Subject: Joint actuator for our picking arms

We run about 400 light picking arms in our own warehouses, repair them ourselves, and are building many more. We need a compact rotary joint actuator, with motor, gearing and drive electronics in one round unit, for shoulders and elbows. We will take 3,000 a year.

Each joint must hold 3 kg at the end of a 300 mm link: 9 N m rated and 27 N m at peak. Unloaded, it should reach 312 degrees a second on 24 V. The link bolts straight to the output with no outboard bearing, and must be able to turn without end. The tip of that link may rock by 2.5 mm at most. At switch-on the joint must know its angle within one turn without moving.

The unit must fit within 65 mm diameter and 65 mm length, plugs apart, and weigh no more than 450 g, since each joint carries the next.

Our links fix these faces. Output: six M3 on a 27 mm circle, at least 1 mm proud of the fixed front. Front: six M3 on a 50 mm circle, with two 3 mm dowels on that circle, 15 degrees off a screw. Rear: four M3 on a 38 mm circle, also able to take the full torque. Supply and CAN come through XT30 (2+2) plugs, and each joint passes both on to the next. The supply swings from 15 to 32 V. The stop button cuts it.

The arms work indoors, in the dry, above packed goods, so grease must stay inside. Our technicians must be able to change the electronics at a bench with hand tools and no soldering.

We expect a maker with turning, milling, grinding and gear cutting, and suppliers for castings, forgings, mouldings, pressings, sheet metal, heat treatment, coatings, windings and circuit boards.

# The design

**What 27 N m asks of a 65 mm cylinder**

The load needs 3 × 9.81 × 0.3 = 8.8 N m, which the 9 N m rating covers. The peak of 27 N m sizes teeth, pins and shell. With the link horizontal on a vertical axis, the same 8.8 N m tilts the output bearing.

I estimate that a motor with a 43 mm stator and a 9.8 mm stack gives 0.094 N m an ampere, or 0.75 N m at 8 A. Direct drive is hopeless. Even scaled up to a 65 mm housing, which gives 1.3 times the torque for each millimetre of stack, it needs about 270 mm of iron. A single 8:1 planetary stage needs 34 mm of iron at that diameter, and the actuator becomes about 72 mm long. A single 40:1 stage with a 12-tooth sun needs a 468-tooth ring, 234 mm across at module 0.5.

So there are two planetary stages, 5:1 and 8:1. At 90% efficiency, 0.094 × 8 × 40 × 0.9 = 27 N m, and 2.7 A gives 9 N m. A strain wave gear would have less play, but the brief allows 2.5 mm at the link's tip, which planetary gears can meet without a flexing cup.

**Motor outside in**

The rotor runs outside the stator, which puts the air gap at 43 mm. An inner rotor in the same 50 mm bore would have its gap at about 33 mm and need 1.7 times the stack. That makes the unit 63 mm long and uses up nearly all the mass allowance.

The price is a stator with no contact with the barrel. It is bonded on the back plate's aluminium hub, which carries its heat away: about 5 W of copper loss at rated torque (1.5 × 2.7² × 0.44 ohm) and 42 W at peak, so the peak is for seconds.

The 28 laminations are stamped from 0.35 mm electrical steel, bonded, coated with epoxy and wound with 24 coils. Twenty-eight magnets sit in a turned mild steel yoke, spaced by fingers on the 7075 rotor hub.

**Teeth sized by the second sun**

The second stage has 12, 36 and 84 teeth of module 0.5, with planets on a 24 mm circle. At peak the sun takes 27 / 8 = 3.4 N m, or 375 N on each of three meshes. Over 7 mm of face that is about 1,500 MPa of contact stress, and about 870 MPa at rated torque. Sun and planets are therefore hobbed and case-hardened 16MnCr5. The ring sees only about 570 MPa, since a planet lies inside its curve, so it is broached in 42CrMo4 and left unhardened.

The first stage has 18, 27 and 72 teeth of module 0.4 and carries 62.5 N a mesh. Its sun is cut on the rotor shaft.

Each output planet loads its pin with 750 N. The 4 mm pins are bearing rollers, held at both ends in the 7075 flange and carrier plate. Bending reaches about 120 MPa (750 N mm / 6.3 mm³). Both sets of seats need a position zone of 0.012 mm, or the tight pins won't enter. The first planets carry 125 N each, so pins held at one end suffice: they bend at about 106 MPa (125 × 2.25 / 2.65).

**One thin bearing for the link**

A crossed roller bearing of 35 × 46 × 5 mm takes thrust, side load and tilt. Two ball bearings of 35 mm bore and 7 mm width would add 9 mm and bring the length to 65.5 mm.

The retaining ring clamps its inner ring to the flange. The front cap clamps its outer ring and the second ring gear against a shoulder in the barrel. A 0.15 mm gap under each clamping piece makes the screws press on the bearing and on nothing beside it. One bore in the cap centres both bearing and ring gear, so the teeth run true to the output.

**A shell that passes torque through pins**

Cover, back plate, barrel and cap are turned and milled from 6061 and anodised. At 3,000 a year a casting would still need every seat machined.

Three unevenly placed 2 mm pins cross each seam. They centre the pieces and let them go together one way only. With the arm on the rear face, the uneven places put up to 500 N on one rear pin (27,000 × 27 / 1,448, about the pins' common centre), or 160 MPa in shear. The second ring gear has three pins of its own for its 23.6 N m, in case the clamp slips.

**Knowing the angle at switch-on**

An encoder on the output shaft would have to pass a shaft back through both stages and the motor. Instead, a 49-tooth pinion on the rotor turns a 40-tooth wheel, with a magnet on each. The pair of angles repeats only after 40 rotor turns, which is one output turn.

The 40 turns give wheel angles that lie 9 degrees apart, so an error below 4.5 degrees is safe. Magnet cross-talk of up to 0.7 degrees a chip and 0.6 degrees of gear play add up to about 2. The chips' own non-linearity and the gears' runout come on top.

**Driver, plugs and leads**

One round board under the cover carries both encoder chips, six 60 V transistors and two XT30 (2+2) sockets in parallel. A soft pad takes the transistors' heat to the cover. Three phase leads and a thermistor pair end in a moulded PBT plug, and the board docks on its five pins. No cable crosses the turning joint inside the unit, so nothing in it limits its travel. Outside, the lead to a joint beyond the output does cross it, and winds up.

**Keeping grease off the goods**

The first ring gear's support is also the gearbox's rear wall, with a 0.15 mm gap round the rotor hub's boss. The hub behind it is a closed disc, and the bearing in the flange's centre is shielded. At the front, only the 0.25 mm gap between retaining ring and cap covers the output bearing, so a leak is likeliest there. There is no rubbing seal, which suits dry indoor use only.

**Building and repairing it**

1. Bond stator and rotor into the back plate, and fit the encoder gears behind it.
2. Press the first ring gear and its support into the barrel, drive the radial screws, then put in the second ring gear and its pins.
3. Build the output round the second sun, with its bearing and the first stage, bring it in from the front and close the cap.
4. Bring the motor in from the rear, turning it until the sun meshes.
5. Dock and screw down the board, close the cover, and calibrate the encoders.

To change the electronics, a technician takes out four cover screws and four board screws with one 1.5 mm key. A link on the rear face must come off first, and the new board needs calibrating. The rotor's bearings are bonded in, so motor and back plate are changed as one unit.

**Check against the brief**

- Size: 57.1 mm across the label and 56.5 mm long, which meets the limit only until the brake and slip ring called for below are added.
- Mass: 390 g without those two, to be confirmed on the scale; met only if they add no more than 60 g.
- 9 and 27 N m, and 3 kg at 300 mm: not yet shown, as 8 A gives 27.1 N m only with an estimated motor constant and efficiency. If the measured torque falls short, the current must rise, and the plug's pins allow 9 A. Winding temperature and the bearing's life under tilt are to be tested.
- 312 degrees a second: to be tested. I expect 52 to 53 rpm unloaded, against 52 needed; if it is slower, the coils need fewer turns and more current.
- Rocking: to be tested. Second-stage teeth give 10 minutes of arc (0.035 / 12), needles 3 and the first stage 2, so 15 in all, or 1.3 mm at the tip. Above about 20 N m the second ring gear may slip to its pins and add 5 minutes, and the shell may slip on its own pins and add 3 (0.02 / 26.75), for 2.0 mm, with the output bearing's tilt still to be added.
- Angle at switch-on: open until non-linearity and runout are added to the 2 degrees, against the limit of 4.5. It is read from the motor side, so gear play is not seen.
- Endless turning: met by the unit itself, but missed where a lead goes on to a joint beyond the output. There a slip ring for supply and CAN has to be added before release, at a cost in room and mass, and as the link clears the housing's front by only 1.75 mm, a place for it has yet to be found; or need only the last joint of an arm turn without end?
- Link faces: bolt circles and dowels met, and the output stands 1.75 mm proud. The hold at 27 N m is to be tested on the rear and output faces, whose screws must grip 355 N (27 / (4 × 0.019)) and 333 N each by friction. At a coefficient of 0.15 the rear takes 2.4 kN a screw, about all that a class 8.8 M3 gives, so the links need class 12.9.
- Supply of 15 to 32 V, and passing on: not shown. The transistors bear 60 V, but controller, gate driver, CAN transceiver and surge clamp aren't in the model yet and have to be laid out. The 15 A sockets limit a chain to five joints at their rated 3 A, or one at its 8 A peak and two at rated.
- Grease: to be tested; if the front gap leaks, it needs a seal.
- Driver change without soldering: met.
- 3,000 a year: suits these processes; not costed.

One weak spot I don't accept: there is no brake, so a raised link sinks when the stop button cuts the supply, and can crush a hand. Before release the rotor needs a spring-applied brake of at least 0.23 N m (9 / 40), and more to stop a moving link; whether it fits the 8.5 mm and 60 g still free, along with any slip ring, has to be worked out. The model still lacks both the brake and the slip ring.

Weak spots still open: the front M3 threads and dowels stand only 0.5 mm from the bearing seat, so the bearing has 0.01 mm of play there to keep it from being dented; whether that is enough has to be measured with screws and dowels in. The output face has no dowels, so its six screws must hold 333 N each by friction; if they slip, it needs dowels, and the links matching holes.

design.py (build123d, millimetres) builds the pieces and their assembly, and ends with product, the parts list, where each made piece names the folder of its shop programs. Its other words: bodies: what moves as one, the first standing still; joins: how the copies of a body hold; joints: a tree, each at 0 in the pose drawn; couples: gears, screws, belts and cables; cables: drawn only; order: each copy with the way it comes from, and how far; show: about six seconds of the product at work; stands: false if it is held, hung or bolted down; mounted: what a wall, door or bench holds; planet: wheels on a carrier; part_of: the larger machine; in_place: wound, tied or threaded where it sits; yearly: how many are made in a year; spec: the ratings, loads, sizes and flows of such a product; drives: what moves each axis; tools: tool points with their payload; tolerances: datums, sizes and fits that matter, by piece. Part 1 of 2:

FILE: design.py
"""Robot joint actuator, 57 mm: outer rotor motor, two planetary stages of 40:1 in all, two encoders and a CAN driver.

Each piece has its axis along z, toward the output. Angles are counted as seen from the output, from the far power socket.
Turned outlines are lists of corners (diameter, z) or (diameter, z, chamfer): from the rear, up the outside and back down the bore.
"""
from math import acos, cos, degrees, pi, radians, sin, sqrt, tan

from build123d import *


# Fits and edges
SEAT = 0.005  # interference of a bearing ring that shoulders hold as well
RETAIN = 0.02  # play of a bearing ring that is set in retaining compound
PRESS = 0.02  # interference of pins, hubs and splines
TIGHT = 0.08  # interference of the large rings
SLIP = 0.04  # play of small round parts
PILOT = 0.08  # play of the pilots in back plate and barrel, which only lead the pieces to the pins that centre them
PIN_PLAY = 0.02  # play of cap, back plate and cover on the shell's pins, which stand without play in the barrel
SHELL_PIN_ZONE, PIN2_ZONE = 0.02, 0.012  # position zones of the shell's pin holes, and of the output planet pins, which are tight at both ends
DATUM_ANGLE = 40  # where no notch, keyway or bay breaks the faces that the pin holes are measured from
RACE_PLAY = 0.01  # play of the needle bearings, and in the cap's bore, so that a link's screws and dowels don't dent the thin output bearing
BOND = 0.04  # play of a glued seat
CLAMP_GAP = 0.15  # left beside a clamped bearing ring, so that the screws press the ring at any tolerance
EDGE = 0.2
LEAD = 0.3
CORNER = 1.7  # inside corners that a mill leaves
CLEAR = {1.6: 1.8, 2: 2.2, 2.5: 2.7, 3: 3.2}  # ISO 273, fine, but medium for M1.6
PITCH = {1.6: 0.35, 2: 0.4, 2.5: 0.45, 3: 0.5}
DRILL_POINT = 140

# Shell
DIAMETER, LENGTH = 57, 56.5
COVER_T, PLATE_T, BARREL_L, CAP_T = 6.5, 4.75, 35, 8.5
Z_PLATE = COVER_T
Z_BARREL = Z_PLATE + PLATE_T
Z_CAP = Z_BARREL + BARREL_L
Z_FRONT = Z_CAP + CAP_T
SHELL_SCREW_R, SHELL_THREAD = 26.5, 5.5
NOTCH_DEPTH, NOTCH_ROUND = 3.25, 0.8
WINDOW_W, WINDOW_ANGLES = 5, (60, 120, 150, 210, 240, 300)
NOTCH_W, NOTCH_ANGLES = 4.6, (30, 90, 150, 210, 270, 330)
MOUNT_R, MOUNT_ANGLES = 25, (0, 60, 120, 180, 240, 300)
DOWEL_D, DOWEL_ANGLES = 3, (165, 345)
DIAGONALS = (45, 135, 225, 315)
COVER_SCREW_R, REAR_MOUNT_R = 25.5, 19
PORT_W, PORT_ANGLES = 14.3, (0, 180)
BOARD_PLAY, PORT_RELIEF_R, TAB_RELIEF_R = 0.25, 27.4, 27  # reliefs round the sockets and over the tab, for a board that is 10% thick or thin
SERIAL_W, SERIAL_ANGLE = 12, 270
Z_LOCK, LOCK_PITCH, LOCK_ANGLES = 23, 9, (0, 90, 180)
LOCK_BORE, LOCK_SEAT = 3.3, 27.15
SHELL_PIN_D, SHELL_PIN_DEPTH, REAM_ROOM = 2, 4.3, 1  # pins in reamed holes centre all three seams of the shell and carry its torque
CAP_PIN_L, PLATE_PIN_L, COVER_PIN_DEPTH = 8, 12, 3.3  # the rear ones run from the barrel through the back plate into the cover
FRONT_PIN_ANGLES, REAR_PIN_R, REAR_PIN_ANGLES = (75, 195, 285), 26.75, (30, 252, 330)  # uneven, so that cap, back plate and cover fit one way only
LABEL_W, LABEL_SPAN, LABEL_T, LABEL_ANGLE, Z_LABEL = 20, 80, 0.1, 280, 12.5

# Screws: thread, length, head, key
SINK_RIM = 0.2
COVER_SCREW = (2.5, 10, 4.7, 1.5)
RING_SCREW = (2, 6, 3.7, 1.3)
LOCK_SCREW_L, LOCK_HEAD_D, LOCK_HEAD_T = 2.5, 2.9, 0.6
PLATE_SCREW_L, CAP_SCREW_L, BOARD_SCREW_L, CARRIER_SCREW_L = 6, 10, 5, 8

# Bearings: bore, outside, width, outside of the inner ring
CROSS_ROLLER = (35, 46, 5, 40.2)
ROTOR_BEARING = (5, 13, 4, 7.6)
PILOT_BEARING = (5, 10, 3, 6.4)
SUN_BEARING = (6, 10, 2.5, 7.2)
PLANET_BEARING = (3, 7, 2, 4.3)
IDLER_BEARING, IDLER_FLANGE_D, IDLER_FLANGE_T = (3, 6, 2.5, 3.9), 7.2, 0.6
RING_GAP = 0.5

# Second stage, 8:1: the sun's 12 teeth and the 24 mm pin circle give the rest
M2, ANGLE2, SUN2, PLANET2, RING2 = 0.5, 25, 12, 36, 84
ORBIT2 = M2 * (SUN2 + PLANET2) / 2
FACE2, PIN2_D, PIN2_L, PIN2_SEAT, PIN2_LEDGE_D, NEEDLES2_D, WASHER2_D = 7, 4, 13.8, 2.5, 3.6, 7, 8
PIN2_ANGLES, POST_ANGLES = (90, 210, 330), (30, 150, 270)
# First stage, 5:1
M1, ANGLE1, SUN1, PLANET1, RING1 = 0.4, 20, 18, 27, 72
ORBIT1 = M1 * (SUN1 + PLANET1) / 2
FACE1, PIN1_D, PIN1_L, PIN1_HEAD_D, PIN1_HEAD_T = 2 * PLANET_BEARING[2], PLANET_BEARING[0], 6.5, 4.2, 0.6
THIRDS = (0, 120, 240)
# Each tooth is thinned by this much. With the planet bearings' play the output has 15 minutes of arc of backlash.
THINNING2, THINNING1, THINNING0 = 0.01, 0.02, 0.03
PLANET2_THINNING = 0.025  # more, as these planets grow in hardening and their warm aluminium carrier moves them toward the ring
RING1_THINNING = 0.04  # more, as its press fit closes this ring
TOOTH_LEAD, WASHER_T, END_PLAY = 0.4, 0.15, 0.1
SIDE_ROOM = WASHER_T + END_PLAY
ROOM2, ROOM1 = (face + 2 * SIDE_ROOM for face in (FACE2, FACE1))
CLOCK = 180 / SUN2  # where the first carrier and the rotor stand when all teeth mesh
RATIO2, RATIO1 = 1 + RING2 / SUN2, 1 + RING1 / SUN1

# Front cap and output flange
CAP_BORE, CAP_LIP, CAP_RELIEF_D, RELIEF = 38, 1.25, 42, 0.3
RETAINER_D, RETAINER_T, RETAINER_SCREW_R, RETAINER_GAP = 37.5, 3, 16, 0.1
FLANGE_BORE, FLANGE_CORE_R, LOBE_FILLET = 9.5, 13.7, 2
OUTPUT_R, LOBE_R, PIN_LOBE_R, OUTPUT_THREAD = 13.5, 2.25, 3, 6
POCKET_IN, POCKET_OUT, SPOKE_W, POCKET_CORNER = 6.4, 12.7, 2, 2
SHALLOW, DEEP, POST_SCREW_R, NICHE_D = 1.6, 6, 13, 6.2
SHOULDER_D, SHOULDER_T = 38, 0.8
Z_RETAINER = LENGTH - RETAINER_T
Z_BEARING = Z_RETAINER - CROSS_ROLLER[2]
Z_FLANGE = Z_BEARING - SHOULDER_T
FLANGE_T = LENGTH - Z_FLANGE
FLANGE_STEP = FLANGE_T - RETAINER_T - CLAMP_GAP

# Carriers and ring gears
CARRIER2_D, CARRIER2_T, POST_BORE, POST_W, POST_GAP, SUN_LIP_D = 33, 3, 21, 9, 0.5, 8.8
CARRIER1_D, CARRIER1_T, CARRIER1_HUB_D, CARRIER_GAP, WALL_T = 24, 2.5, 7.8, 0.3, 1.5
RING2_D, RING2_BORE, RING2_RELIEF_D, RING1_D, RING1_BORE = 48, 41.1, 43.6, 34, 28.1
KEY_D, KEY2_L, KEY2_ANGLES = 2, 6, (15, 135, 255)
KEY_SEAT_D, KEY_ZONE = KEY_D + PIN_PLAY, 0.03  # size and position zone of the half seats: the pins take the ring's torque and leave its centring to the cap
CARRIER_HOLE_D, CARRIER_HOLE_R, CARRIER_HOLE_ANGLES = 6, 7.6, (60, 180, 300)
SPLINE1_D, CENTRE_D, CENTRE_DEPTH, SUN2_SHORT = 7.2, 1, 1.5, 0.2
Z_STAGE2 = Z_FLANGE - ROOM2
Z_CARRIER2 = Z_STAGE2 - CARRIER2_T
Z_CARRIER1 = Z_CARRIER2 - CARRIER_GAP - CARRIER1_T
Z_STAGE1 = Z_CARRIER1 - ROOM1
Z_PLANET1 = Z_STAGE1 + SIDE_ROOM
Z_WALL = Z_STAGE1 - WALL_T
Z_RING2 = Z_CAP - KEY2_L
RING2_L = Z_BEARING - Z_RING2

# Barrel and gear support
BARREL_BORE, BARREL_RIB_D, BARREL_RIB_T, BARREL_RELIEF_D, BARREL_RELIEF_W = 50, 46, 1.5, 54.5, 7
LUG_BORE, LUG_R, LUG_ROUND, LUG_SPAN, LUG_PLAY, LUG_END = 49.2, 24.35, 2.5, 25, 0.04, 2
SUPPORT_WEB_R, SUPPORT_BOSS_D, SUPPORT_WEB_T, SUPPORT_SEAT_D, SUPPORT_LAND = 23.2, 39, 1.2, 49.4, 2.3
GREASE_GAP, RING1_STOP_D, WALL_STEP, HEAD_GROOVE_W = 0.15, 31, 0.25, 5.2
Z_SUPPORT = Z_LOCK - LUG_END
LUG_L = Z_WALL - Z_SUPPORT
SUPPORT_STOP = LUG_L + SUPPORT_WEB_T
SUPPORT_L = Z_CARRIER1 - Z_SUPPORT
KEYWAY_L = Z_SUPPORT + SUPPORT_STOP - Z_BARREL

# Motor, 24 slots and 28 poles
STATOR_D, STATOR_BORE, SLOTS, POLES = 43, 26, 24, 28
SHEET_T, SHEETS = 0.35, 28
STACK = SHEET_T * SHEETS
SLOT_ROOT_R, SHOE_R, TOOTH_W, SLOT_MOUTH, SLOT_CORNER = 15, 20.7, 1.7, 1.5, 0.3
TAB_D, TAB_R, TAB_PLAY, TAB_ANGLE = 3.4, 13.5, 0.2, 30  # the tab in the bore clocks the sheets, and the stator on its hub
COAT_T, COAT_IN, COAT_OUT = 0.15, 14.8, 21.35
COIL_IN, COIL_OUT, COIL_THIN, COIL_THICK = 15.3, 20.3, 0.85, 1.35
LINK_IN, LINK_OUT, LINK_T, LINK_RISE = 18.6, 20.1, 0.7, 1.55
AIR_GAP, MAGNET_L, MAGNET_W = 0.3, 10, 4
YOKE_D, YOKE_BORE, YOKE_SKIRT = 48.4, 46.2, 0.4
HUB_RIM_BORE, HUB_WEB_T, HUB_FLANGE_T, HUB_BOSS_D, HUB_GAP = 43.8, 1, 0.7, 10.5, 0.4
FINGER_D, FINGER_L, MAGNET_SEAT_W = 46.1, 2, 4.1
SPACER_L, SPACER_D, SHAFT_END_D, SHAFT_SHORT = 1.2, 7, 4, 0.25
WAVE_D, WAVE_BORE, WAVE_T, WAVE_FREE, WAVES = 12.7, 10.9, 0.2, 1.6, 3
THERMISTOR_D, THERMISTOR_L, THERMISTOR_R, THERMISTOR_ANGLE = 1, 2.5, 17.9, 90

# Motor plug: it stands on the winding, and the board docks on it
PLUG_W, PLUG_H, PLUG_Y, PLUG_T, PLUG_LEG, PLUG_GAP, PLUG_PLAY = 12, 4.7, 19.85, 2.2, 1.8, 1, 0.05
PHASE_PITCH, PHASE_Y, SENSE_Y = 3.2, 19, 20.7
PHASE_SPOTS = [(column * PHASE_PITCH, PHASE_Y) for column in (-1, 0, 1)]
SENSE_SPOTS = [(side * PHASE_PITCH / 2, SENSE_Y) for side in (-1, 1)]
SHANK_D, COLLAR_D, COLLAR_T, TAIL_L = 1, 1.5, 0.5, 1.2
PHASE_PIN, SENSE_PIN = (1, 4.2), (0.5, 3.4)  # diameter and length of the tip
PHASE_SOCKET, SENSE_SOCKET, SOCKET_RIM_T = (1.85, 3.5, 2.3), (0.95, 2.8, 1.4), 0.5  # body, length, rim

# Back plate and rear cover
BOARD_T, RECESS_D, ROOM_D, ROOM_DEPTH, WEB_T = 1.2, 46.5, 46, 5, 1.5
STATOR_STOP_D, STATOR_STOP_T, ROTOR_LIP_D, ROTOR_LIP_T, PINION_ROOM_D = 29.4, 2, 10.5, 1.2, 18
BOARD_SCREW_R, BOARD_SCREW_ANGLES, BOARD_BOSS_W = 20.3, (64, 116, 244, 296), 4.4
HUB_BORE_D, HUB_BORE_R, HUB_BORE_DEPTH = 4.5, 9.75, 9
COVER_FLOOR, COVER_ROOM_D, COVER_BOSS_W, COVER_PILOT = 1.2, 48, 6.4, 1
Z_STATOR = Z_PLATE + ROOM_DEPTH + WEB_T + STATOR_STOP_T
Z_STATOR_END = Z_STATOR + STACK
Z_ROTOR_BEARING = Z_STATOR_END - 2 * ROTOR_BEARING[2] - SPACER_L
PLATE_L = Z_STATOR_END - Z_PLATE
Z_MAGNET = Z_STATOR + (STACK - MAGNET_L) / 2
Z_YOKE = Z_MAGNET - YOKE_SKIRT
Z_HUB = Z_MAGNET + MAGNET_L
HUB_T = Z_WALL - HUB_GAP - Z_HUB
HUB_L = Z_STAGE1 - Z_HUB
YOKE_L = Z_HUB + HUB_T - HUB_FLANGE_T - Z_YOKE

# Encoder gears: their two magnets stand alike again only after 40 rotor turns, one turn of the output
# The magnets are small and far apart: each chip has 80 mT from its own and 1 mT from the other, which turns its reading by 0.7 degrees at most.
M0, ANGLE0, PINION, WHEEL, FACE0, GEAR_GAP = 0.3, 20, 49, 40, 1.5, 0.2
IDLER_R, IDLER_ANGLE = M0 * (PINION + WHEEL) / 2, 270
TARGET_D, TARGET_T, TARGET_SEAT, PINION_HUB_D, PINION_VENT_D, SHAFT_GAP = 4, 1, 0.9, 7.2, 3, 2
Z_IDLER_BEARING = Z_PLATE + ROOM_DEPTH - IDLER_FLANGE_T
Z_ENCODER = Z_IDLER_BEARING - GEAR_GAP - FACE0
Z_TARGET = Z_ENCODER + TARGET_SEAT - TARGET_T
Z_SHAFT = Z_ENCODER + TARGET_SEAT + SHAFT_GAP

# Board and its parts
BOARD_D, BOARD_NOTCH_W, BOARD_TAB_W, BOARD_TAB_R, BOARD_CORNER = 45.4, 7.4, 11, 26, 1
Z_BOARD_FRONT = Z_PLATE + BOARD_T
Z_PLUG = Z_BOARD_FRONT + PLUG_GAP
FET_W, FET_T, FET_PITCH, FET_Y = 3.3, 0.9, 4.4, 13
FET_SPOTS = [(column * FET_PITCH, FET_Y + row * FET_PITCH / 2) for column in (1, 0, -1) for row in (1, -1)]
PAD_W, PAD_H, PAD_T, PAD_SQUEEZE = 12.4, 8, 1.5, 0.35
Z_HEAT = Z_PLATE - FET_T - PAD_T + PAD_SQUEEZE
CHIP_W, CHIP_T = 3, 0.9
SERIAL_SOCKET = (4.2, 5.5, 3.4)  # PicoBlade 53261, three pins

# XT30 (2+2) socket: x runs outward from the axis
SOCKET_W, SOCKET_H, SOCKET_BACK, SOCKET_MOUTH, SOCKET_WALL, SOCKET_DEPTH = 13.6, 5.2, 17.4, 26.6, 0.5, 6.4
POWER_PIN_Y, POWER_PIN_D, POWER_LEG_D, POWER_LEG_X = (4.1, -0.9), 2, 1.5, 16
BUS_Y, BUS_CELL_W, BUS_PIN_W, BUS_PIN_RISE, BUS_LEG_X = -5.2, 2.2, 0.5, (1.6, 3.6), (16.7, 14.9)
PIN_SHORT, PIN_SLIT, LEG_OUT, SOCKET_RIB = 0.8, 0.25, 0.8, 0.8
ANCHOR_D, ANCHOR_X, ANCHOR_Y, ANCHOR_DEPTH = 0.8, 19.2, (5.5, -5.5), 1


def polar(radius, angle):
    return radius * cos(radians(angle)), radius * sin(radians(angle))


def around(radius, angles, z=0):
    return [Rot(0, 0, angle) * Pos(radius, 0, z) for angle in angles]


def spaced(count):
    return [360 * k / count for k in range(count)]


def tip_d(module, teeth):
    return module * (teeth + 2)


def chamfered(corners):
    """The points (radius, z) of a turned outline, with its chamfers."""
    points = [Vector(corner[0] / 2, corner[1]) for corner in corners]
    outline = []
    for k, (corner, point) in enumerate(zip(corners, points)):
        neighbours = (points[k - 1], points[(k + 1) % len(points)])
        outline += [point + (other - point).normalized() * corner[2] for other in neighbours] if len(corner) > 2 else [point]
    return [(point.X, point.Y) for point in outline]


def half_section(corners):
    with BuildSketch(Plane.XZ) as section:
        Polygon(*chamfered(corners), align=None)
    return section.sketch


def plain_ring(outside, bore, width, edge=EDGE):
    return [(bore, 0, edge), (outside, 0, edge), (outside, width, edge), (bore, width, edge)]


def point_length(diameter):
    return diameter / 2 / tan(radians(DRILL_POINT / 2))


def tapped_depth(size, thread):
    """How deep the drill's full diameter goes for a thread of that length."""
    return thread + 2 * PITCH[size]


def blind_thread(size, thread):
    """A tapped hole, down from z = 0, with the tap drill's hole beyond it."""
    core, depth = size - PITCH[size], tapped_depth(size, thread)
    with BuildPart() as hole:
        revolve(half_section([(0, -depth - point_length(core)), (core, -depth), (core, -thread), (size, -thread), (size, 0), (0, 0)]), Axis.Z)
    return hole.part


def pin_seat(diameter=SHELL_PIN_D, reamed=SHELL_PIN_DEPTH, lead_in=False):
    """A reamed hole for a shell pin, down from z = 0, with the drill's hole beyond it."""
    core, depth = SHELL_PIN_D - 0.2, reamed + REAM_ROOM
    mouth = [(diameter, -EDGE), (diameter + 2 * EDGE, 0)] if lead_in else [(diameter, 0)]
    with BuildPart() as hole:
        revolve(half_section([(0, -depth - point_length(core)), (core, -depth), (core, -reamed), (diameter, -reamed), *mouth, (0, 0)]), Axis.Z)
    return hole.part


def sink_d(screw):
    return screw[2] + 2 * SINK_RIM


def gear_outline(module, teeth, pressure_angle, thinning, tip=None, root=None):
    """Involute teeth, the first one on +x. With a negative thinning it is the hole of a ring gear."""
    pitch_r = module * teeth / 2
    base_r = pitch_r * cos(radians(pressure_angle))
    tip_r = tip / 2 if tip else pitch_r + module
    root_r = root / 2 if root else pitch_r - 1.25 * module
    start_r = max(base_r, root_r)

    def involute(radius):
        roll = acos(min(1, base_r / radius))
        return tan(roll) - roll

    def half(radius):
        return degrees((pi * module / 2 - thinning) / (2 * pitch_r) + involute(pitch_r) - involute(radius))

    radii = [start_r + (tip_r - start_r) * (k / 4) ** 1.5 for k in range(5)]
    step, foot = 360 / teeth, half(start_r)
    with BuildLine() as tooth:
        for side in (-1, 1):
            Spline(*[polar(r, side * half(r)) for r in radii])
            if root_r < base_r:
                Line(polar(root_r, side * foot), polar(base_r, side * foot))
        CenterArc((0, 0), tip_r, -half(tip_r), 2 * half(tip_r))
        CenterArc((0, 0), root_r, foot, step - 2 * foot)
    with BuildSketch() as gear:
        make_face([edge.rotate(Axis.Z, angle) for angle in spaced(teeth) for edge in tooth.edges()])
    return gear.sketch


def ring_hole(module, teeth, pressure_angle, thinning, bore):
    return gear_outline(module, teeth, pressure_angle, -thinning, module * (teeth + 2.5), bore)


def spline_hole(module, teeth, pressure_angle, thinning, stub):
    """The hole for a sun's ground-down teeth: it grips their tops and flanks."""
    return gear_outline(module, teeth, pressure_angle, thinning + PRESS / 2, stub - PRESS, spline_bore(module, teeth))


def spline_bore(module, teeth):
    return round(module * (teeth - 2), 1)


def blended(sketch, radius):
    """The sketch with its inside corners filled to that radius."""
    with BuildSketch() as blend:
        add(sketch)
        offset(amount=radius)
        offset(amount=-radius)
    return blend.sketch


def room_outline(diameter, boss_r, boss_w, angles):
    """A round room, less bosses that stand in from its wall."""
    with BuildSketch() as room:
        Circle(diameter / 2)
        with Locations(*around(boss_r + boss_w, angles)):
            SlotCenterToCenter(2 * boss_w, boss_w, mode=Mode.SUBTRACT)
        fillet([v for v in room.vertices() if abs(Vector(v).length - diameter / 2) < 1e-4 and abs(v.Y) > 1e-4], CORNER)
    return room.sketch


def rim_notch(width):
    """A notch for a screw head, on +x, with rounded lips."""
    lip_y = width / 2 + NOTCH_ROUND
    lip_x = sqrt((DIAMETER / 2 - NOTCH_ROUND) ** 2 - lip_y**2)
    rim = Vector(lip_x, lip_y).normalized() * (DIAMETER / 2)
    with BuildSketch() as notch:
        with BuildLine():
            CenterArc((SHELL_SCREW_R, 0), width / 2, 90, 90)
            Line((SHELL_SCREW_R, width / 2), (lip_x, width / 2))
            RadiusArc((lip_x, width / 2), rim, -NOTCH_ROUND)
            Polyline(rim, rim + Vector(width, width / 2), (rim.X + width, 0))
            mirror(about=Plane.XZ)
        make_face()
    return notch.sketch


def lug_outline(play=0):
    with BuildSketch() as lug:
        SlotArc(Edge.make_circle(LUG_R, start_angle=-LUG_SPAN / 2, end_angle=LUG_SPAN / 2), 2 * (LUG_ROUND - play))
    return lug.sketch


def lock_places(radius):
    """The six radial screws: each place has its z outward."""
    return [Rot(0, 0, angle) * Pos(radius, side * LOCK_PITCH / 2, 0) * Rot(0, 90, 0) for angle in LOCK_ANGLES for side in (-1, 1)]


# ---------------------------------------------------------------- shell

COVER_PROFILE = [(0, 0), (DIAMETER, 0, EDGE), (DIAMETER, COVER_T, EDGE / 2), (RECESS_D - PILOT, COVER_T),
                 (RECESS_D - PILOT, COVER_T + COVER_PILOT, LEAD), (0, COVER_T + COVER_PILOT)]


def cover_room():
    return room_outline(COVER_ROOM_D, REAR_MOUNT_R, COVER_BOSS_W, DIAGONALS)


def heat_block():
    with BuildSketch() as block:
        with Locations((0, FET_Y)):
            RectangleRounded(PAD_W, PAD_H, 1)
    return block.sketch


def relief(reach, width):
    """A shallow relief on +x, from inside the room out to that radius."""
    with BuildSketch() as patch:
        with Locations((reach - width / 2, 0)):
            RectangleRounded(width, width, CORNER)
    return patch.sketch


def make_rear_cover():
    with BuildPart() as cover:
        revolve(half_section(COVER_PROFILE), Axis.Z)
        extrude(Pos(0, 0, COVER_FLOOR) * cover_room(), amount=COVER_T, mode=Mode.SUBTRACT)
        extrude(heat_block(), amount=Z_HEAT)  # takes the transistors' heat
        with BuildSketch(Plane.XY.offset(COVER_FLOOR)):  # openings for the XT30 (2+2) plugs
            with Locations(*around(DIAMETER / 2, PORT_ANGLES)):
                Rectangle(PORT_W, PORT_W)
        extrude(amount=COVER_T, mode=Mode.SUBTRACT)
        for place in around(0, PORT_ANGLES, COVER_FLOOR):
            extrude(place * relief(PORT_RELIEF_R, PORT_W), amount=-BOARD_PLAY, mode=Mode.SUBTRACT)
        with BuildSketch(Plane.XY.offset(COVER_T - BOARD_PLAY)):
            add(relief(TAB_RELIEF_R, SERIAL_W), rotation=SERIAL_ANGLE)
        extrude(amount=COVER_T, mode=Mode.SUBTRACT)
        with Locations(*around(REAR_PIN_R, REAR_PIN_ANGLES, COVER_T)):
            add(pin_seat(SHELL_PIN_D + PIN_PLAY, COVER_PIN_DEPTH, lead_in=True), mode=Mode.SUBTRACT)
        with Locations(Plane.XY.reverse()):
            with Locations(*around(COVER_SCREW_R, DIAGONALS)):
                CounterSinkHole(CLEAR[2.5] / 2, sink_d(COVER_SCREW) / 2, counter_sink_angle=90)
            with Locations(*around(REAR_MOUNT_R, DIAGONALS)):  # rear mounting face, 4 x M3 on 38
                CounterSinkHole(3 / 2, 3 / 2 + EDGE, counter_sink_angle=90)
    return cover.part


WEB_FRONT = ROOM_DEPTH + WEB_T
ROTOR_LIP = Z_ROTOR_BEARING - Z_PLATE
PLATE_PROFILE = [(RECESS_D, 0, LEAD), (DIAMETER, 0, EDGE / 2), (DIAMETER, PLATE_T, EDGE / 2), (BARREL_BORE - PILOT, PLATE_T),
                 (BARREL_BORE - PILOT, WEB_FRONT, LEAD), (STATOR_STOP_D, WEB_FRONT), (STATOR_STOP_D, WEB_FRONT + STATOR_STOP_T),
                 (STATOR_BORE - BOND, WEB_FRONT + STATOR_STOP_T), (STATOR_BORE - BOND, PLATE_L, LEAD),
                 (ROTOR_BEARING[1] + RETAIN, PLATE_L, LEAD), (ROTOR_BEARING[1] + RETAIN, ROTOR_LIP), (ROTOR_LIP_D, ROTOR_LIP),
                 (ROTOR_LIP_D, ROTOR_LIP - ROTOR_LIP_T), (PINION_ROOM_D, ROTOR_LIP - ROTOR_LIP_T), (PINION_ROOM_D, BOARD_T), (RECESS_D, BOARD_T)]
IDLER_SEAT_D, IDLER_SEAT_DEPTH = IDLER_BEARING[1] + RETAIN, IDLER_BEARING[2] - IDLER_FLANGE_T + RELIEF


def plate_room():
    return room_outline(ROOM_D, BOARD_SCREW_R, BOARD_BOSS_W, BOARD_SCREW_ANGLES)


def plug_outline(play=0):
    with BuildSketch() as outline:
        with Locations((0, PLUG_Y)):
            RectangleRounded(PLUG_W + 2 * play, PLUG_H + 2 * play, CORNER + play)
    return outline.sketch


def make_back_plate():
    with BuildPart() as plate:
        revolve(half_section(PLATE_PROFILE), Axis.Z)
        extrude(plate_room(), amount=ROOM_DEPTH, mode=Mode.SUBTRACT)
        with BuildSketch():
            with Locations(*around(0, WINDOW_ANGLES)):
                add(rim_notch(WINDOW_W))
        extrude(amount=NOTCH_DEPTH, mode=Mode.SUBTRACT)
        with BuildSketch():  # opening for the serial plug and the lamp
            with Locations(*around(DIAMETER / 2 - SERIAL_W / 4, [SERIAL_ANGLE])):
                Rectangle(SERIAL_W, SERIAL_W)
        extrude(amount=PLATE_T, mode=Mode.SUBTRACT)
        with BuildSketch():  # the power sockets and their plugs clear the rim
            with Locations(*around(DIAMETER / 2, PORT_ANGLES)):
                Rectangle(PORT_W, PORT_W)
        extrude(amount=BOARD_PLAY, mode=Mode.SUBTRACT)
        extrude(plug_outline(PLUG_PLAY), amount=WEB_FRONT, mode=Mode.SUBTRACT)  # window for the motor plug
        with Locations(*around(TAB_R, [TAB_ANGLE], PLATE_L)):  # keyway for the stator's tab
            Hole((TAB_D + TAB_PLAY) / 2, STACK)
        with Locations(*around(SHELL_SCREW_R, WINDOW_ANGLES)):
            Hole(CLEAR[2] / 2)
        with Locations(*around(REAR_PIN_R, REAR_PIN_ANGLES)):
            Hole((SHELL_PIN_D + PIN_PLAY) / 2)
        with Locations(*around(COVER_SCREW_R, DIAGONALS)):
            Hole(COVER_SCREW[0] / 2)
        with Locations(*around(BOARD_SCREW_R, BOARD_SCREW_ANGLES)):
            Hole(2 / 2)
        with Locations(*[place * Rot(180, 0, 0) for place in around(IDLER_R, [IDLER_ANGLE], ROOM_DEPTH)]):  # seat of the encoder wheel's bearing
            CounterSinkHole(IDLER_SEAT_D / 2, IDLER_SEAT_D / 2 + EDGE, IDLER_SEAT_DEPTH, counter_sink_angle=90)
        with Locations(*around(HUB_BORE_R, spaced(6), PLATE_L)):  # lighten the hub
            Hole(HUB_BORE_D / 2, HUB_BORE_DEPTH)
    return plate.part


RING2_SEAT = Z_RING2 - Z_BARREL
BARREL_RIB = RING2_SEAT - BARREL_RIB_T
BARREL_PROFILE = [(BARREL_BORE, 0, LEAD), (DIAMETER, 0, EDGE / 2), (DIAMETER, BARREL_L, EDGE / 4), (RING2_D, BARREL_L, LEAD),
                  (RING2_D, RING2_SEAT), (BARREL_RIB_D, RING2_SEAT), (BARREL_RIB_D, BARREL_RIB), (SUPPORT_SEAT_D, BARREL_RIB),
                  (SUPPORT_SEAT_D, KEYWAY_L), (BARREL_BORE, KEYWAY_L)]


def make_barrel():
    with BuildPart() as barrel:
        revolve(half_section(BARREL_PROFILE), Axis.Z)
        with Locations((0, 0, BARREL_RIB - BARREL_RELIEF_W / 2)):  # lightens the wall
            Cylinder(BARREL_RELIEF_D / 2, BARREL_RELIEF_W, mode=Mode.SUBTRACT)
        with BuildSketch():  # keyways for the gear support's lugs
            with Locations(*around(0, LOCK_ANGLES)):
                add(lug_outline())
        extrude(amount=KEYWAY_L, mode=Mode.SUBTRACT)
        with Locations(*around(RING2_D / 2, KEY2_ANGLES, BARREL_L)):  # half seats of the ring gear's pins
            Hole(KEY_SEAT_D / 2, KEY2_L)
        with Locations(*around(SHELL_SCREW_R, NOTCH_ANGLES, BARREL_L), *[place * Rot(180, 0, 0) for place in around(SHELL_SCREW_R, WINDOW_ANGLES)]):
            add(blind_thread(2, SHELL_THREAD), mode=Mode.SUBTRACT)
        with Locations(*around(SHELL_SCREW_R, FRONT_PIN_ANGLES, BARREL_L), *[place * Rot(180, 0, 0) for place in around(REAR_PIN_R, REAR_PIN_ANGLES)]):
            add(pin_seat(), mode=Mode.SUBTRACT)
        with Locations(*[Pos(0, 0, Z_LOCK - Z_BARREL) * place for place in lock_places(DIAMETER / 2)]):
            CounterBoreHole(CLEAR[1.6] / 2, LOCK_BORE / 2, DIAMETER / 2 - LOCK_SEAT, (DIAMETER - LUG_BORE) / 2)
    return barrel.part


CAP_SEAT, CAP_SEAT_D = CAP_T - CAP_LIP, CROSS_ROLLER[1] + RACE_PLAY
CAP_PROFILE = [(CAP_SEAT_D, CLAMP_GAP, LEAD), (DIAMETER, CLAMP_GAP, EDGE / 4), (DIAMETER, CAP_T, EDGE), (CAP_BORE, CAP_T, EDGE),
               (CAP_BORE, CAP_SEAT + RELIEF), (CAP_RELIEF_D, CAP_SEAT + RELIEF), (CAP_RELIEF_D, CAP_SEAT), (CAP_SEAT_D, CAP_SEAT)]


def make_front_cap():
    with BuildPart() as cap:
        revolve(half_section(CAP_PROFILE), Axis.Z)
        with BuildSketch(Plane.XY.offset(CAP_T)):
            with Locations(*around(0, NOTCH_ANGLES)):
                add(rim_notch(NOTCH_W))
        extrude(amount=-NOTCH_DEPTH, mode=Mode.SUBTRACT)
        with Locations(*around(SHELL_SCREW_R, NOTCH_ANGLES)):
            Hole(CLEAR[2] / 2)
        with Locations(*around(MOUNT_R, MOUNT_ANGLES, CAP_T)):  # front mounting face, 6 x M3 on 50
            CounterSinkHole(3 / 2, 3 / 2 + EDGE, counter_sink_angle=90)
        with Locations(*around(MOUNT_R, DOWEL_ANGLES, CAP_T)):  # a slip fit for ISO 8734 dowels
            CounterSinkHole((DOWEL_D + RACE_PLAY) / 2, DOWEL_D / 2 + EDGE, counter_sink_angle=90)
        with Locations(*[place * Rot(180, 0, 0) for place in around(SHELL_SCREW_R, FRONT_PIN_ANGLES, CLAMP_GAP)]):
            add(pin_seat(SHELL_PIN_D + PIN_PLAY, lead_in=True), mode=Mode.SUBTRACT)
    return cap.part


def make_label():
    with BuildPart() as label:
        revolve(half_section([(DIAMETER, 0), (DIAMETER + 2 * LABEL_T, 0), (DIAMETER + 2 * LABEL_T, LABEL_W), (DIAMETER, LABEL_W)]), Axis.Z, LABEL_SPAN)
    return label.part


# ---------------------------------------------------------------- output


def lobed_outline(gap=0):
    with BuildSketch() as lobes:
        Circle(FLANGE_CORE_R + gap)
        with Locations(*around(OUTPUT_R, MOUNT_ANGLES)):
            Circle(LOBE_R + gap)
        with Locations(*around(ORBIT2, PIN2_ANGLES)):
            Circle(PIN_LOBE_R + gap)
    return blended(lobes.sketch, LOBE_FILLET - gap)


def flange_pocket(niche=False):
    """The pocket between two spokes, on +x; a deep one has a niche for its screw's head."""
    apex = SPOKE_W / 2 / sin(radians(30))
    with BuildSketch() as pocket:
        Polygon(*[(x, side * (x - apex) * tan(radians(30))) for x, side in ((POCKET_IN, -1), (2 * POCKET_OUT, -1), (2 * POCKET_OUT, 1), (POCKET_IN, 1))], align=None)
        Circle(POCKET_OUT, mode=Mode.INTERSECT)
        fillet([v for v in pocket.vertices() if abs(v.Y) > 1e-4], POCKET_CORNER)
        if niche:
            with Locations((POST_SCREW_R, 0)):
                Circle(NICHE_D / 2)
    return pocket.sketch


FLANGE_PROFILE = [(PILOT_BEARING[1] - SEAT, 0, LEAD), (SHOULDER_D, 0, EDGE), (SHOULDER_D, SHOULDER_T), (CROSS_ROLLER[0] + SEAT, SHOULDER_T),
                  (CROSS_ROLLER[0] + SEAT, FLANGE_STEP, LEAD), (2 * (OUTPUT_R + LOBE_R) + 1, FLANGE_STEP), (2 * (OUTPUT_R + LOBE_R) + 1, FLANGE_T),
                  (FLANGE_BORE, FLANGE_T, EDGE / 2), (FLANGE_BORE, PILOT_BEARING[2]), (PILOT_BEARING[1] - SEAT, PILOT_BEARING[2])]


def make_output_flange():
    with BuildPart() as flange:
        revolve(half_section(FLANGE_PROFILE), Axis.Z)
        with BuildSketch(Plane.XY.offset(FLANGE_T)):
            Circle(SHOULDER_D / 2)
            add(lobed_outline(), mode=Mode.SUBTRACT)
        extrude(amount=FLANGE_STEP - FLANGE_T, mode=Mode.SUBTRACT)
        for angles, depth in ((PIN2_ANGLES, SHALLOW), (POST_ANGLES, DEEP)):
            with BuildSketch(Plane.XY.offset(FLANGE_T)):
                with Locations(*around(0, angles)):
                    add(flange_pocket(niche=depth == DEEP))
            extrude(amount=-depth, mode=Mode.SUBTRACT)
        with Locations(*[place * Rot(180, 0, 0) for place in around(ORBIT2, PIN2_ANGLES)]):
            CounterSinkHole((PIN2_D - PRESS) / 2, PIN2_D / 2 + LEAD, counter_sink_angle=90)
        with Locations(*around(POST_SCREW_R, POST_ANGLES)):
            Hole(CLEAR[3] / 2)
        with Locations(*around(RETAINER_SCREW_R, DIAGONALS)):
            Hole(RING_SCREW[0] / 2)
        with Locations(*around(OUTPUT_R, MOUNT_ANGLES, FLANGE_T)):  # output face, 6 x M3 on 27
            add(blind_thread(3, OUTPUT_THREAD), mode=Mode.SUBTRACT)
            CounterSinkHole(3 / 2, 3 / 2 + EDGE, 1, counter_sink_angle=90)
    return flange.part


RETAINER_PROFILE = [(2 * FLANGE_CORE_R - 1, 0), (RETAINER_D, 0, EDGE / 2), (RETAINER_D, RETAINER_T, LEAD), (2 * FLANGE_CORE_R - 1, RETAINER_T)]


def make_retaining_ring():
    with BuildPart() as ring:
        revolve(half_section(RETAINER_PROFILE), Axis.Z)
        extrude(lobed_outline(RETAINER_GAP), amount=RETAINER_T, mode=Mode.SUBTRACT)
        with Locations(*around(RETAINER_SCREW_R, DIAGONALS, RETAINER_T)):
            CounterSinkHole(CLEAR[2] / 2, sink_d(RING_SCREW) / 2, counter_sink_angle=90)
    return ring.part


# ---------------------------------------------------------------- gears

CARRIER2_L = CARRIER2_T + ROOM2
CARRIER2_PROFILE = [(SUN_LIP_D, 0), (CARRIER2_D, 0, LEAD), (CARRIER2_D, CARRIER2_L, EDGE), (POST_BORE, CARRIER2_L, EDGE), (POST_BORE, CARRIER2_T),
                    (SUN_BEARING[1] - SEAT, CARRIER2_T, LEAD), (SUN_BEARING[1] - SEAT, CARRIER2_T - SUN_BEARING[2]), (SUN_LIP_D, CARRIER2_T - SUN_BEARING[2])]
PLANET_BAY_D = tip_d(M2, PLANET2) + 2 * POST_GAP
PIN2_REAMED = PIN2_SEAT - LEAD + (PIN2_D - PIN2_LEDGE_D) / 2


def planet_bay():
    """The room between two posts, on +x."""
    with BuildSketch() as bay:
        apex = Vector(POST_W / 2 / sin(radians(60)), 0)
        Polygon(apex, *[apex + Vector(polar(CARRIER2_D, angle)) for angle in (-60, 60)], align=None)
        with Locations((ORBIT2, 0)):
            Circle(PLANET_BAY_D / 2)
    return bay.sketch


def make_carrier_plate():
    with BuildPart() as plate:
        revolve(half_section(CARRIER2_PROFILE), Axis.Z)
        for place in around(0, PIN2_ANGLES, CARRIER2_T):
            extrude(place * planet_bay(), amount=ROOM2, dir=(0, 0, 1), mode=Mode.SUBTRACT)
        with Locations(*around(ORBIT2, PIN2_ANGLES, CARRIER2_T)):  # reamed seats; the pins are pressed in until their chamfers meet the ledges
            CounterSinkHole((PIN2_D - PRESS) / 2, PIN2_D / 2 + LEAD, PIN2_REAMED, counter_sink_angle=90)
            Hole(PIN2_LEDGE_D / 2)
        with Locations(*around(POST_SCREW_R, POST_ANGLES)):
            Hole(3 / 2)
    return plate.part


RING2_PROFILE = [(RING2_BORE, 0), (RING2_D - PILOT, 0, LEAD), (RING2_D - PILOT, KEY2_L), (CROSS_ROLLER[1], KEY2_L),
                 (CROSS_ROLLER[1], RING2_L, LEAD), (RING2_RELIEF_D, RING2_L), (RING2_RELIEF_D, ROOM2), (RING2_BORE, ROOM2, TOOTH_LEAD)]


def make_second_ring_gear():
    """The cap's bore centres it and the output bearing alike, and the cap clamps that bearing's outer ring against its end."""
    with BuildPart() as ring:
        revolve(half_section(RING2_PROFILE), Axis.Z)
        extrude(ring_hole(M2, RING2, ANGLE2, THINNING2, RING2_BORE), amount=RING2_L, mode=Mode.SUBTRACT)
        with Locations(*around(RING2_D / 2, KEY2_ANGLES, KEY2_L / 2)):
            Cylinder(KEY_SEAT_D / 2, KEY2_L, mode=Mode.SUBTRACT)
    return ring.part


RING1_PROFILE = [(RING1_BORE, 0), (RING1_D + TIGHT, 0, LEAD), (RING1_D + TIGHT, ROOM1, EDGE), (RING1_BORE, ROOM1, TOOTH_LEAD)]


def make_first_ring_gear():
    """Its press fit holds 13 N m when hot, against 2.7 at the peak."""
    with BuildPart() as ring:
        revolve(half_section(RING1_PROFILE), Axis.Z)
        extrude(ring_hole(M1, RING1, ANGLE1, RING1_THINNING, RING1_BORE), amount=ROOM1, mode=Mode.SUBTRACT)
    return ring.part


LUG_D, SUPPORT_BORE = 2 * (LUG_R + LUG_ROUND - LUG_PLAY), HUB_BOSS_D + 2 * GREASE_GAP
RING1_STOP = LUG_L + WALL_T
GROOVE_FLOOR = RING1_STOP + SIDE_ROOM - PIN1_HEAD_T - CARRIER_GAP
SUPPORT_PROFILE = [(LUG_BORE, 0, EDGE), (LUG_D, 0, LEAD), (LUG_D, SUPPORT_STOP, EDGE), (SUPPORT_SEAT_D + PRESS, SUPPORT_STOP),
                   (SUPPORT_SEAT_D + PRESS, SUPPORT_STOP + SUPPORT_LAND, LEAD), (SUPPORT_BOSS_D, SUPPORT_STOP + SUPPORT_LAND), (SUPPORT_BOSS_D, SUPPORT_L, EDGE),
                   (RING1_D, SUPPORT_L, LEAD), (RING1_D, RING1_STOP), (RING1_STOP_D, RING1_STOP), (RING1_STOP_D, RING1_STOP - WALL_STEP),
                   (SUPPORT_BORE, RING1_STOP - WALL_STEP), (SUPPORT_BORE, LUG_L, LEAD), (LUG_BORE, LUG_L)]


def support_outline():
    with BuildSketch() as web:
        Circle(SUPPORT_WEB_R)
        with Locations(*around(0, LOCK_ANGLES)):
            add(lug_outline(LUG_PLAY))
    return blended(web.sketch, CORNER)


def make_gear_support():
    """Holds the first ring gear and is the gearbox's rear wall, with a narrow gap round the rotor hub's boss.

    Its rim is a light press fit in the barrel, so that the radial screws in its three lugs can't pull it off centre.
    """
    with BuildPart() as support:
        revolve(half_section(SUPPORT_PROFILE), Axis.Z)
        with BuildSketch():
            Circle(DIAMETER / 2)
            add(support_outline(), mode=Mode.SUBTRACT)
        extrude(amount=SUPPORT_STOP + RELIEF, mode=Mode.SUBTRACT)
        with BuildSketch(Plane.XY.offset(GROOVE_FLOOR)):  # the planet pins' heads run in this groove
            Circle(ORBIT1 + HEAD_GROOVE_W / 2)
            Circle(ORBIT1 - HEAD_GROOVE_W / 2, mode=Mode.SUBTRACT)
        extrude(amount=WALL_T, mode=Mode.SUBTRACT)
        with Locations(*[Pos(0, 0, LUG_END) * place for place in lock_places(DIAMETER / 2)]):
            Hole(1.6 / 2, DIAMETER / 2 - SUPPORT_WEB_R)
    return support.part


def toothed(profile, outline, start, length):
    """A turned blank with the gaps of that gear cut from start on."""
    with BuildPart() as gear:
        revolve(half_section(profile), Axis.Z)
        with BuildSketch(Plane.XY.offset(start)):
            Circle(max(corner[0] for corner in profile))
            add(outline, mode=Mode.SUBTRACT)
        extrude(amount=length, mode=Mode.SUBTRACT)
    return gear.part


PLANET2_BORE, PLANET1_BORE = NEEDLES2_D + RACE_PLAY, PLANET_BEARING[1] - PRESS / 2  # G6 for the needles, N6 for the turning outer rings
PLANET2_PROFILE = plain_ring(tip_d(M2, PLANET2), PLANET2_BORE, FACE2, LEAD)
PLANET1_PROFILE = plain_ring(tip_d(M1, PLANET1), PLANET1_BORE, FACE1, LEAD)


def make_second_planet():
    return toothed(PLANET2_PROFILE, gear_outline(M2, PLANET2, ANGLE2, PLANET2_THINNING), 0, FACE2)


def make_first_planet():
    return toothed(PLANET1_PROFILE, gear_outline(M1, PLANET1, ANGLE1, THINNING1), 0, FACE1)


SUN2_START = Z_STAGE2 - Z_CARRIER1
SUN2_END = SUN2_START + ROOM2 - END_PLAY
SUN2_L = SUN2_END + PILOT_BEARING[2] - SUN2_SHORT
SUN2_PROFILE = [(0, 0), (SUN_BEARING[0] + SEAT, 0, LEAD), (SUN_BEARING[0] + SEAT, SUN2_START), (tip_d(M2, SUN2), SUN2_START), (tip_d(M2, SUN2), SUN2_END, LEAD),
                (PILOT_BEARING[0] + SEAT, SUN2_END), (PILOT_BEARING[0] + SEAT, SUN2_L, EDGE / 2), (CENTRE_D, SUN2_L),
                (CENTRE_D, SUN2_L - CENTRE_DEPTH), (0, SUN2_L - CENTRE_DEPTH - point_length(CENTRE_D))]


def make_second_sun():
    """Toothed from end to end: the ground-down teeth are its journals and the first carrier's spline."""
    return toothed(SUN2_PROFILE, gear_outline(M2, SUN2, ANGLE2, THINNING2), 0, SUN2_L)


CARRIER1_L = SUN2_START - SUN_BEARING[2]  # its hub stops at the sun bearing's inner ring

CARRIER1_PROFILE = [(spline_bore(M2, SUN2), -SIDE_ROOM), (CARRIER1_D, -SIDE_ROOM, SIDE_ROOM + EDGE), (CARRIER1_D, CARRIER1_T, EDGE), (CARRIER1_HUB_D, CARRIER1_T),
                    (CARRIER1_HUB_D, CARRIER1_L, EDGE), (spline_bore(M2, SUN2), CARRIER1_L, TOOTH_LEAD)]
PIN1_HOLE_D = PIN1_D - PRESS


def carrier_spline():
    return spline_hole(M2, SUN2, ANGLE2, THINNING2, SUN_BEARING[0] + SEAT)


def make_first_carrier():
    with BuildPart() as carrier:
        revolve(half_section(CARRIER1_PROFILE), Axis.Z)
        with BuildSketch():  # leaves a pad for each planet's inner rings
            Circle(CARRIER1_D)
            with Locations(*around(ORBIT1, THIRDS)):
                Circle(PIN1_HEAD_D / 2, mode=Mode.SUBTRACT)
        extrude(amount=-SIDE_ROOM, mode=Mode.SUBTRACT)
        extrude(carrier_spline(), amount=CARRIER1_L, mode=Mode.SUBTRACT)
        with Locations(*[place * Rot(180, 0, 0) for place in around(ORBIT1, THIRDS, -SIDE_ROOM)]):
            CounterSinkHole(PIN1_HOLE_D / 2, PIN1_D / 2 + EDGE, counter_sink_angle=90)
        with Locations(*around(CARRIER_HOLE_R, CARRIER_HOLE_ANGLES)):
            Hole(CARRIER_HOLE_D / 2)
    return carrier.part


PIN1_PROFILE = [(0, -PIN1_HEAD_T), (PIN1_HEAD_D, -PIN1_HEAD_T, EDGE / 2), (PIN1_HEAD_D, 0), (PIN1_D + SEAT, 0), (PIN1_D + SEAT, PIN1_L, LEAD), (0, PIN1_L)]


def make_first_planet_pin():
    """Pressed home until its head clamps the two inner rings against the carrier's pad."""
    with BuildPart() as pin:
        revolve(half_section(PIN1_PROFILE), Axis.Z)
    return pin.part


# ---------------------------------------------------------------- motor

JOURNAL_START = Z_ROTOR_BEARING + CLAMP_GAP - Z_SHAFT
JOURNAL_END = Z_STATOR_END - Z_SHAFT
SUN1_START = Z_STAGE1 - Z_SHAFT
SHAFT_L = Z_CARRIER1 - SHAFT_SHORT - Z_SHAFT
SHAFT_PROFILE = [(0, 0), (SHAFT_END_D + PRESS, 0, LEAD), (SHAFT_END_D + PRESS, JOURNAL_START), (ROTOR_BEARING[0] + SEAT, JOURNAL_START, LEAD),
                 (ROTOR_BEARING[0] + SEAT, JOURNAL_END), (SPLINE1_D, JOURNAL_END), (SPLINE1_D, SUN1_START), (tip_d(M1, SUN1), SUN1_START),
                 (tip_d(M1, SUN1), SHAFT_L, TOOTH_LEAD), (0, SHAFT_L)]


def make_rotor_shaft():
    """Carries the first sun, whose ground-down teeth are the rotor hub's spline."""
    return toothed(SHAFT_PROFILE, gear_outline(M1, SUN1, ANGLE1, THINNING1), JOURNAL_END, SHAFT_L - JOURNAL_END)


HUB_PROFILE = [(HUB_RIM_BORE, -FINGER_L), (FINGER_D, -FINGER_L, EDGE), (FINGER_D, 0), (YOKE_BORE + TIGHT, LEAD), (YOKE_BORE + TIGHT, HUB_T - HUB_FLANGE_T),
               (YOKE_D, HUB_T - HUB_FLANGE_T), (YOKE_D, HUB_T, EDGE), (HUB_BOSS_D, HUB_T), (HUB_BOSS_D, HUB_L, EDGE),
               (spline_bore(M1, SUN1), HUB_L, TOOTH_LEAD), (spline_bore(M1, SUN1), HUB_T - HUB_WEB_T), (HUB_RIM_BORE, HUB_T - HUB_WEB_T)]


def hub_spline():
    return spline_hole(M1, SUN1, ANGLE1, THINNING1, SPLINE1_D)


def make_rotor_hub():
    """A closed disc, which throws any stray grease past the yoke; the fingers of its rim space the magnets."""
    with BuildPart() as hub:
        revolve(half_section(HUB_PROFILE), Axis.Z)
        extrude(hub_spline(), amount=HUB_L, mode=Mode.SUBTRACT)
        with BuildSketch():
            with PolarLocations(FINGER_D / 2, POLES):
                Rectangle(MAGNET_SEAT_W, MAGNET_SEAT_W)
        extrude(amount=-FINGER_L, mode=Mode.SUBTRACT)
    return hub.part


YOKE_PROFILE = [(YOKE_BORE, 0, LEAD), (YOKE_D, 0, EDGE), (YOKE_D, YOKE_L, EDGE), (YOKE_BORE, YOKE_L, LEAD)]


def make_rotor_yoke():
    with BuildPart() as yoke:
        revolve(half_section(YOKE_PROFILE), Axis.Z)
    return yoke.part


def make_rotor_magnet():
    with BuildPart() as magnet:
        with BuildSketch():
            Circle((YOKE_BORE - BOND) / 2)
            Circle(STATOR_D / 2 + AIR_GAP, mode=Mode.SUBTRACT)
            Rectangle(YOKE_D, MAGNET_W, align=(Align.MIN, Align.CENTER), mode=Mode.INTERSECT)
        extrude(amount=MAGNET_L)
    return magnet.part


def slot_corners():
    """One winding slot on +x, as corners (x, y, radius); its mouth runs on past the rim."""
    half_pitch = 180 / SLOTS
    side = [Vector(sqrt(r**2 - (TOOTH_W / 2) ** 2), -TOOTH_W / 2).rotate(Axis.Z, half_pitch) for r in (SLOT_ROOT_R, SHOE_R)]
    upper = [(side[0].X, side[0].Y, SLOT_CORNER), (side[1].X, side[1].Y, SLOT_CORNER), (SHOE_R, SLOT_MOUTH / 2, EDGE), (STATOR_D / 2 + SHEET_T, SLOT_MOUTH / 2, EDGE)]
    return [(x, -y, r) for x, y, r in upper] + upper[::-1]


def slot_outline(lining=0):
    corners = slot_corners()
    with BuildSketch() as slot:
        Polygon(*[corner[:2] for corner in corners], align=None)
        for x, y, radius in corners:
            fillet(slot.vertices().sort_by_distance((x, y, 0))[0], radius)
        if lining:
            offset(amount=-lining)
    return slot.sketch


def stator_bore():
    with BuildSketch() as bore:
        Circle(STATOR_BORE / 2)
        with Locations(polar(TAB_R, TAB_ANGLE)):
            Circle(TAB_D / 2, mode=Mode.SUBTRACT)
        fillet([v for v in bore.vertices() if abs((Vector(v) - Vector(polar(TAB_R, TAB_ANGLE))).length - TAB_D / 2) < 1e-4], SLOT_CORNER)
    return bore.sketch


def lamination_outline():
    with BuildSketch() as sheet:
        Circle(STATOR_D / 2)
        add(stator_bore(), mode=Mode.SUBTRACT)
        with PolarLocations(0, SLOTS):
            add(slot_outline(), mode=Mode.SUBTRACT)
    return sheet.sketch


def make_lamination():
    with BuildPart() as sheet:
        extrude(lamination_outline(), amount=SHEET_T)
    return sheet.part


def make_stator_insulation():
    """The epoxy on the slots and ends of the bonded stack, whose bore, rim and seat are masked; z = 0 is the rear of the stack."""
    with BuildPart() as coat:
        with BuildSketch(Plane.XY.offset(-COAT_T)):
            Circle(COAT_OUT)
            Circle(COAT_IN, mode=Mode.SUBTRACT)
            with PolarLocations(0, SLOTS):
                add(slot_outline(COAT_T), mode=Mode.SUBTRACT)
        extrude(amount=STACK + 2 * COAT_T)
        extrude(lamination_outline(), amount=STACK, mode=Mode.SUBTRACT)
    return coat.part


THERMISTOR_Z = -LINK_RISE + RELIEF


def make_winding():
    """24 coils, and the ring of their links; z = 0 is the rear of the stack."""
    width, length = TOOTH_W + 2 * COAT_T, STACK + 2 * COAT_T
    with BuildPart() as coil:
        for radius, build in ((COIL_IN, COIL_THIN), (COIL_OUT, COIL_THICK)):
            with BuildSketch(Plane.YZ.offset(radius)):
                with Locations((0, STACK / 2)):
                    RectangleRounded(width + 2 * build, length + 2 * build, build)
        loft()
        with Locations((COIL_IN, 0, STACK / 2)):
            Box(STATOR_D, width + BOND, length + BOND, mode=Mode.SUBTRACT)
    with BuildPart() as winding:
        with BuildSketch(Plane.XY.offset(-LINK_RISE)):
            Circle(LINK_OUT)
            Circle(LINK_IN, mode=Mode.SUBTRACT)
        extrude(amount=LINK_T)
        with PolarLocations(0, SLOTS, 180 / SLOTS):
            add(coil.part)
        with Locations(*around(THERMISTOR_R, [THERMISTOR_ANGLE], THERMISTOR_Z)):
            Cylinder((THERMISTOR_D + BOND) / 2, 2 * THERMISTOR_L, mode=Mode.SUBTRACT)
    return winding.part


PLUG_L = Z_STATOR - LINK_RISE - Z_PLUG
Z_TAIL = Z_PLUG + PLUG_T + COLLAR_T + TAIL_L


def make_motor_plug():
    """Its two legs stand on the winding's links and fit the back plate's window; the leads are soldered to the pins between them."""
    with BuildPart() as plug:
        extrude(plug_outline(), amount=PLUG_L)
        chamfer(plug.edges().group_by(Axis.Z)[0], LEAD)
        with Locations((0, PLUG_Y, PLUG_T)):
            Box(PLUG_W - 2 * PLUG_LEG, 2 * PLUG_H, PLUG_L, align=(Align.CENTER, Align.CENTER, Align.MIN), mode=Mode.SUBTRACT)
        with Locations(*PHASE_SPOTS, *SENSE_SPOTS):
            Hole((SHANK_D - SLIP) / 2)
    return plug.part


def make_plug_pin(tip, length):
    collar, end = PLUG_T + COLLAR_T, Z_TAIL - Z_PLUG
    neck = [(tip, 0), (SHANK_D, 0)] if tip < SHANK_D else []
    with BuildPart() as pin:
        revolve(half_section([(0, -length), (tip, -length, LEAD * tip), *neck, (SHANK_D, PLUG_T), (COLLAR_D, PLUG_T), (COLLAR_D, collar),
                              (SHANK_D, collar), (SHANK_D, end), (0, end)]), Axis.Z)
    return pin.part


def make_pin_socket(sizes, tip):
    body, length, rim = sizes
    with BuildPart() as socket:
        revolve(half_section([(tip, -length), (body, -length), (body, 0), (rim, 0), (rim, SOCKET_RIM_T), (tip, SOCKET_RIM_T, LEAD)]), Axis.Z)
    return socket.part


def make_thermistor():
    with BuildPart() as bead:
        revolve(half_section([(0, 0), (THERMISTOR_D, 0, EDGE), (THERMISTOR_D, THERMISTOR_L, EDGE), (0, THERMISTOR_L)]), Axis.Z)
    return bead.part


SPACER_PROFILE = plain_ring(SPACER_D, ROTOR_BEARING[0] + 2 * SLIP, SPACER_L, EDGE / 2)


def make_bearing_spacer():
    """Lies between the inner rings, so that no pressing force crosses the balls."""
    with BuildPart() as spacer:
        revolve(half_section(SPACER_PROFILE), Axis.Z)
    return spacer.part


def make_wave_washer():
    """Drawn at its free height; squeezed between the outer rings, it preloads both rotor bearings with 12 N."""
    swing = (WAVE_FREE - WAVE_T) / 2
    with BuildPart() as washer:
        for half in (0, 180):
            angles = [half + angle / 2 for angle in (*spaced(12 * WAVES), 360)]
            rims = [Edge.make_spline([Vector(*polar(diameter / 2, angle), swing * cos(radians(WAVES * angle)) - WAVE_T / 2) for angle in angles])
                    for diameter in (WAVE_BORE, WAVE_D)]
            add(Solid.extrude(Face.make_surface_from_curves(*rims), (0, 0, WAVE_T)))
    return washer.part


# ---------------------------------------------------------------- encoders and driver

PINION_L = Z_ROTOR_BEARING - Z_ENCODER
PINION_PROFILE = [(TARGET_D + BOND, 0, EDGE), (tip_d(M0, PINION), 0), (tip_d(M0, PINION), FACE0), (PINION_HUB_D, FACE0), (PINION_HUB_D, PINION_L, EDGE / 2),
                  (SHAFT_END_D, PINION_L, LEAD), (SHAFT_END_D, TARGET_SEAT + SHAFT_GAP / 2), (PINION_VENT_D, TARGET_SEAT + SHAFT_GAP / 2),
                  (PINION_VENT_D, TARGET_SEAT), (TARGET_D + BOND, TARGET_SEAT)]


def make_encoder_pinion():
    """Holds the rotor's encoder magnet. Pressed home, it clamps both inner rings and their spacer against the shaft's shoulder."""
    return toothed(PINION_PROFILE, gear_outline(M0, PINION, ANGLE0, THINNING0), 0, FACE0)


WHEEL_STOP = FACE0 + GEAR_GAP
WHEEL_L = WHEEL_STOP + IDLER_BEARING[2]
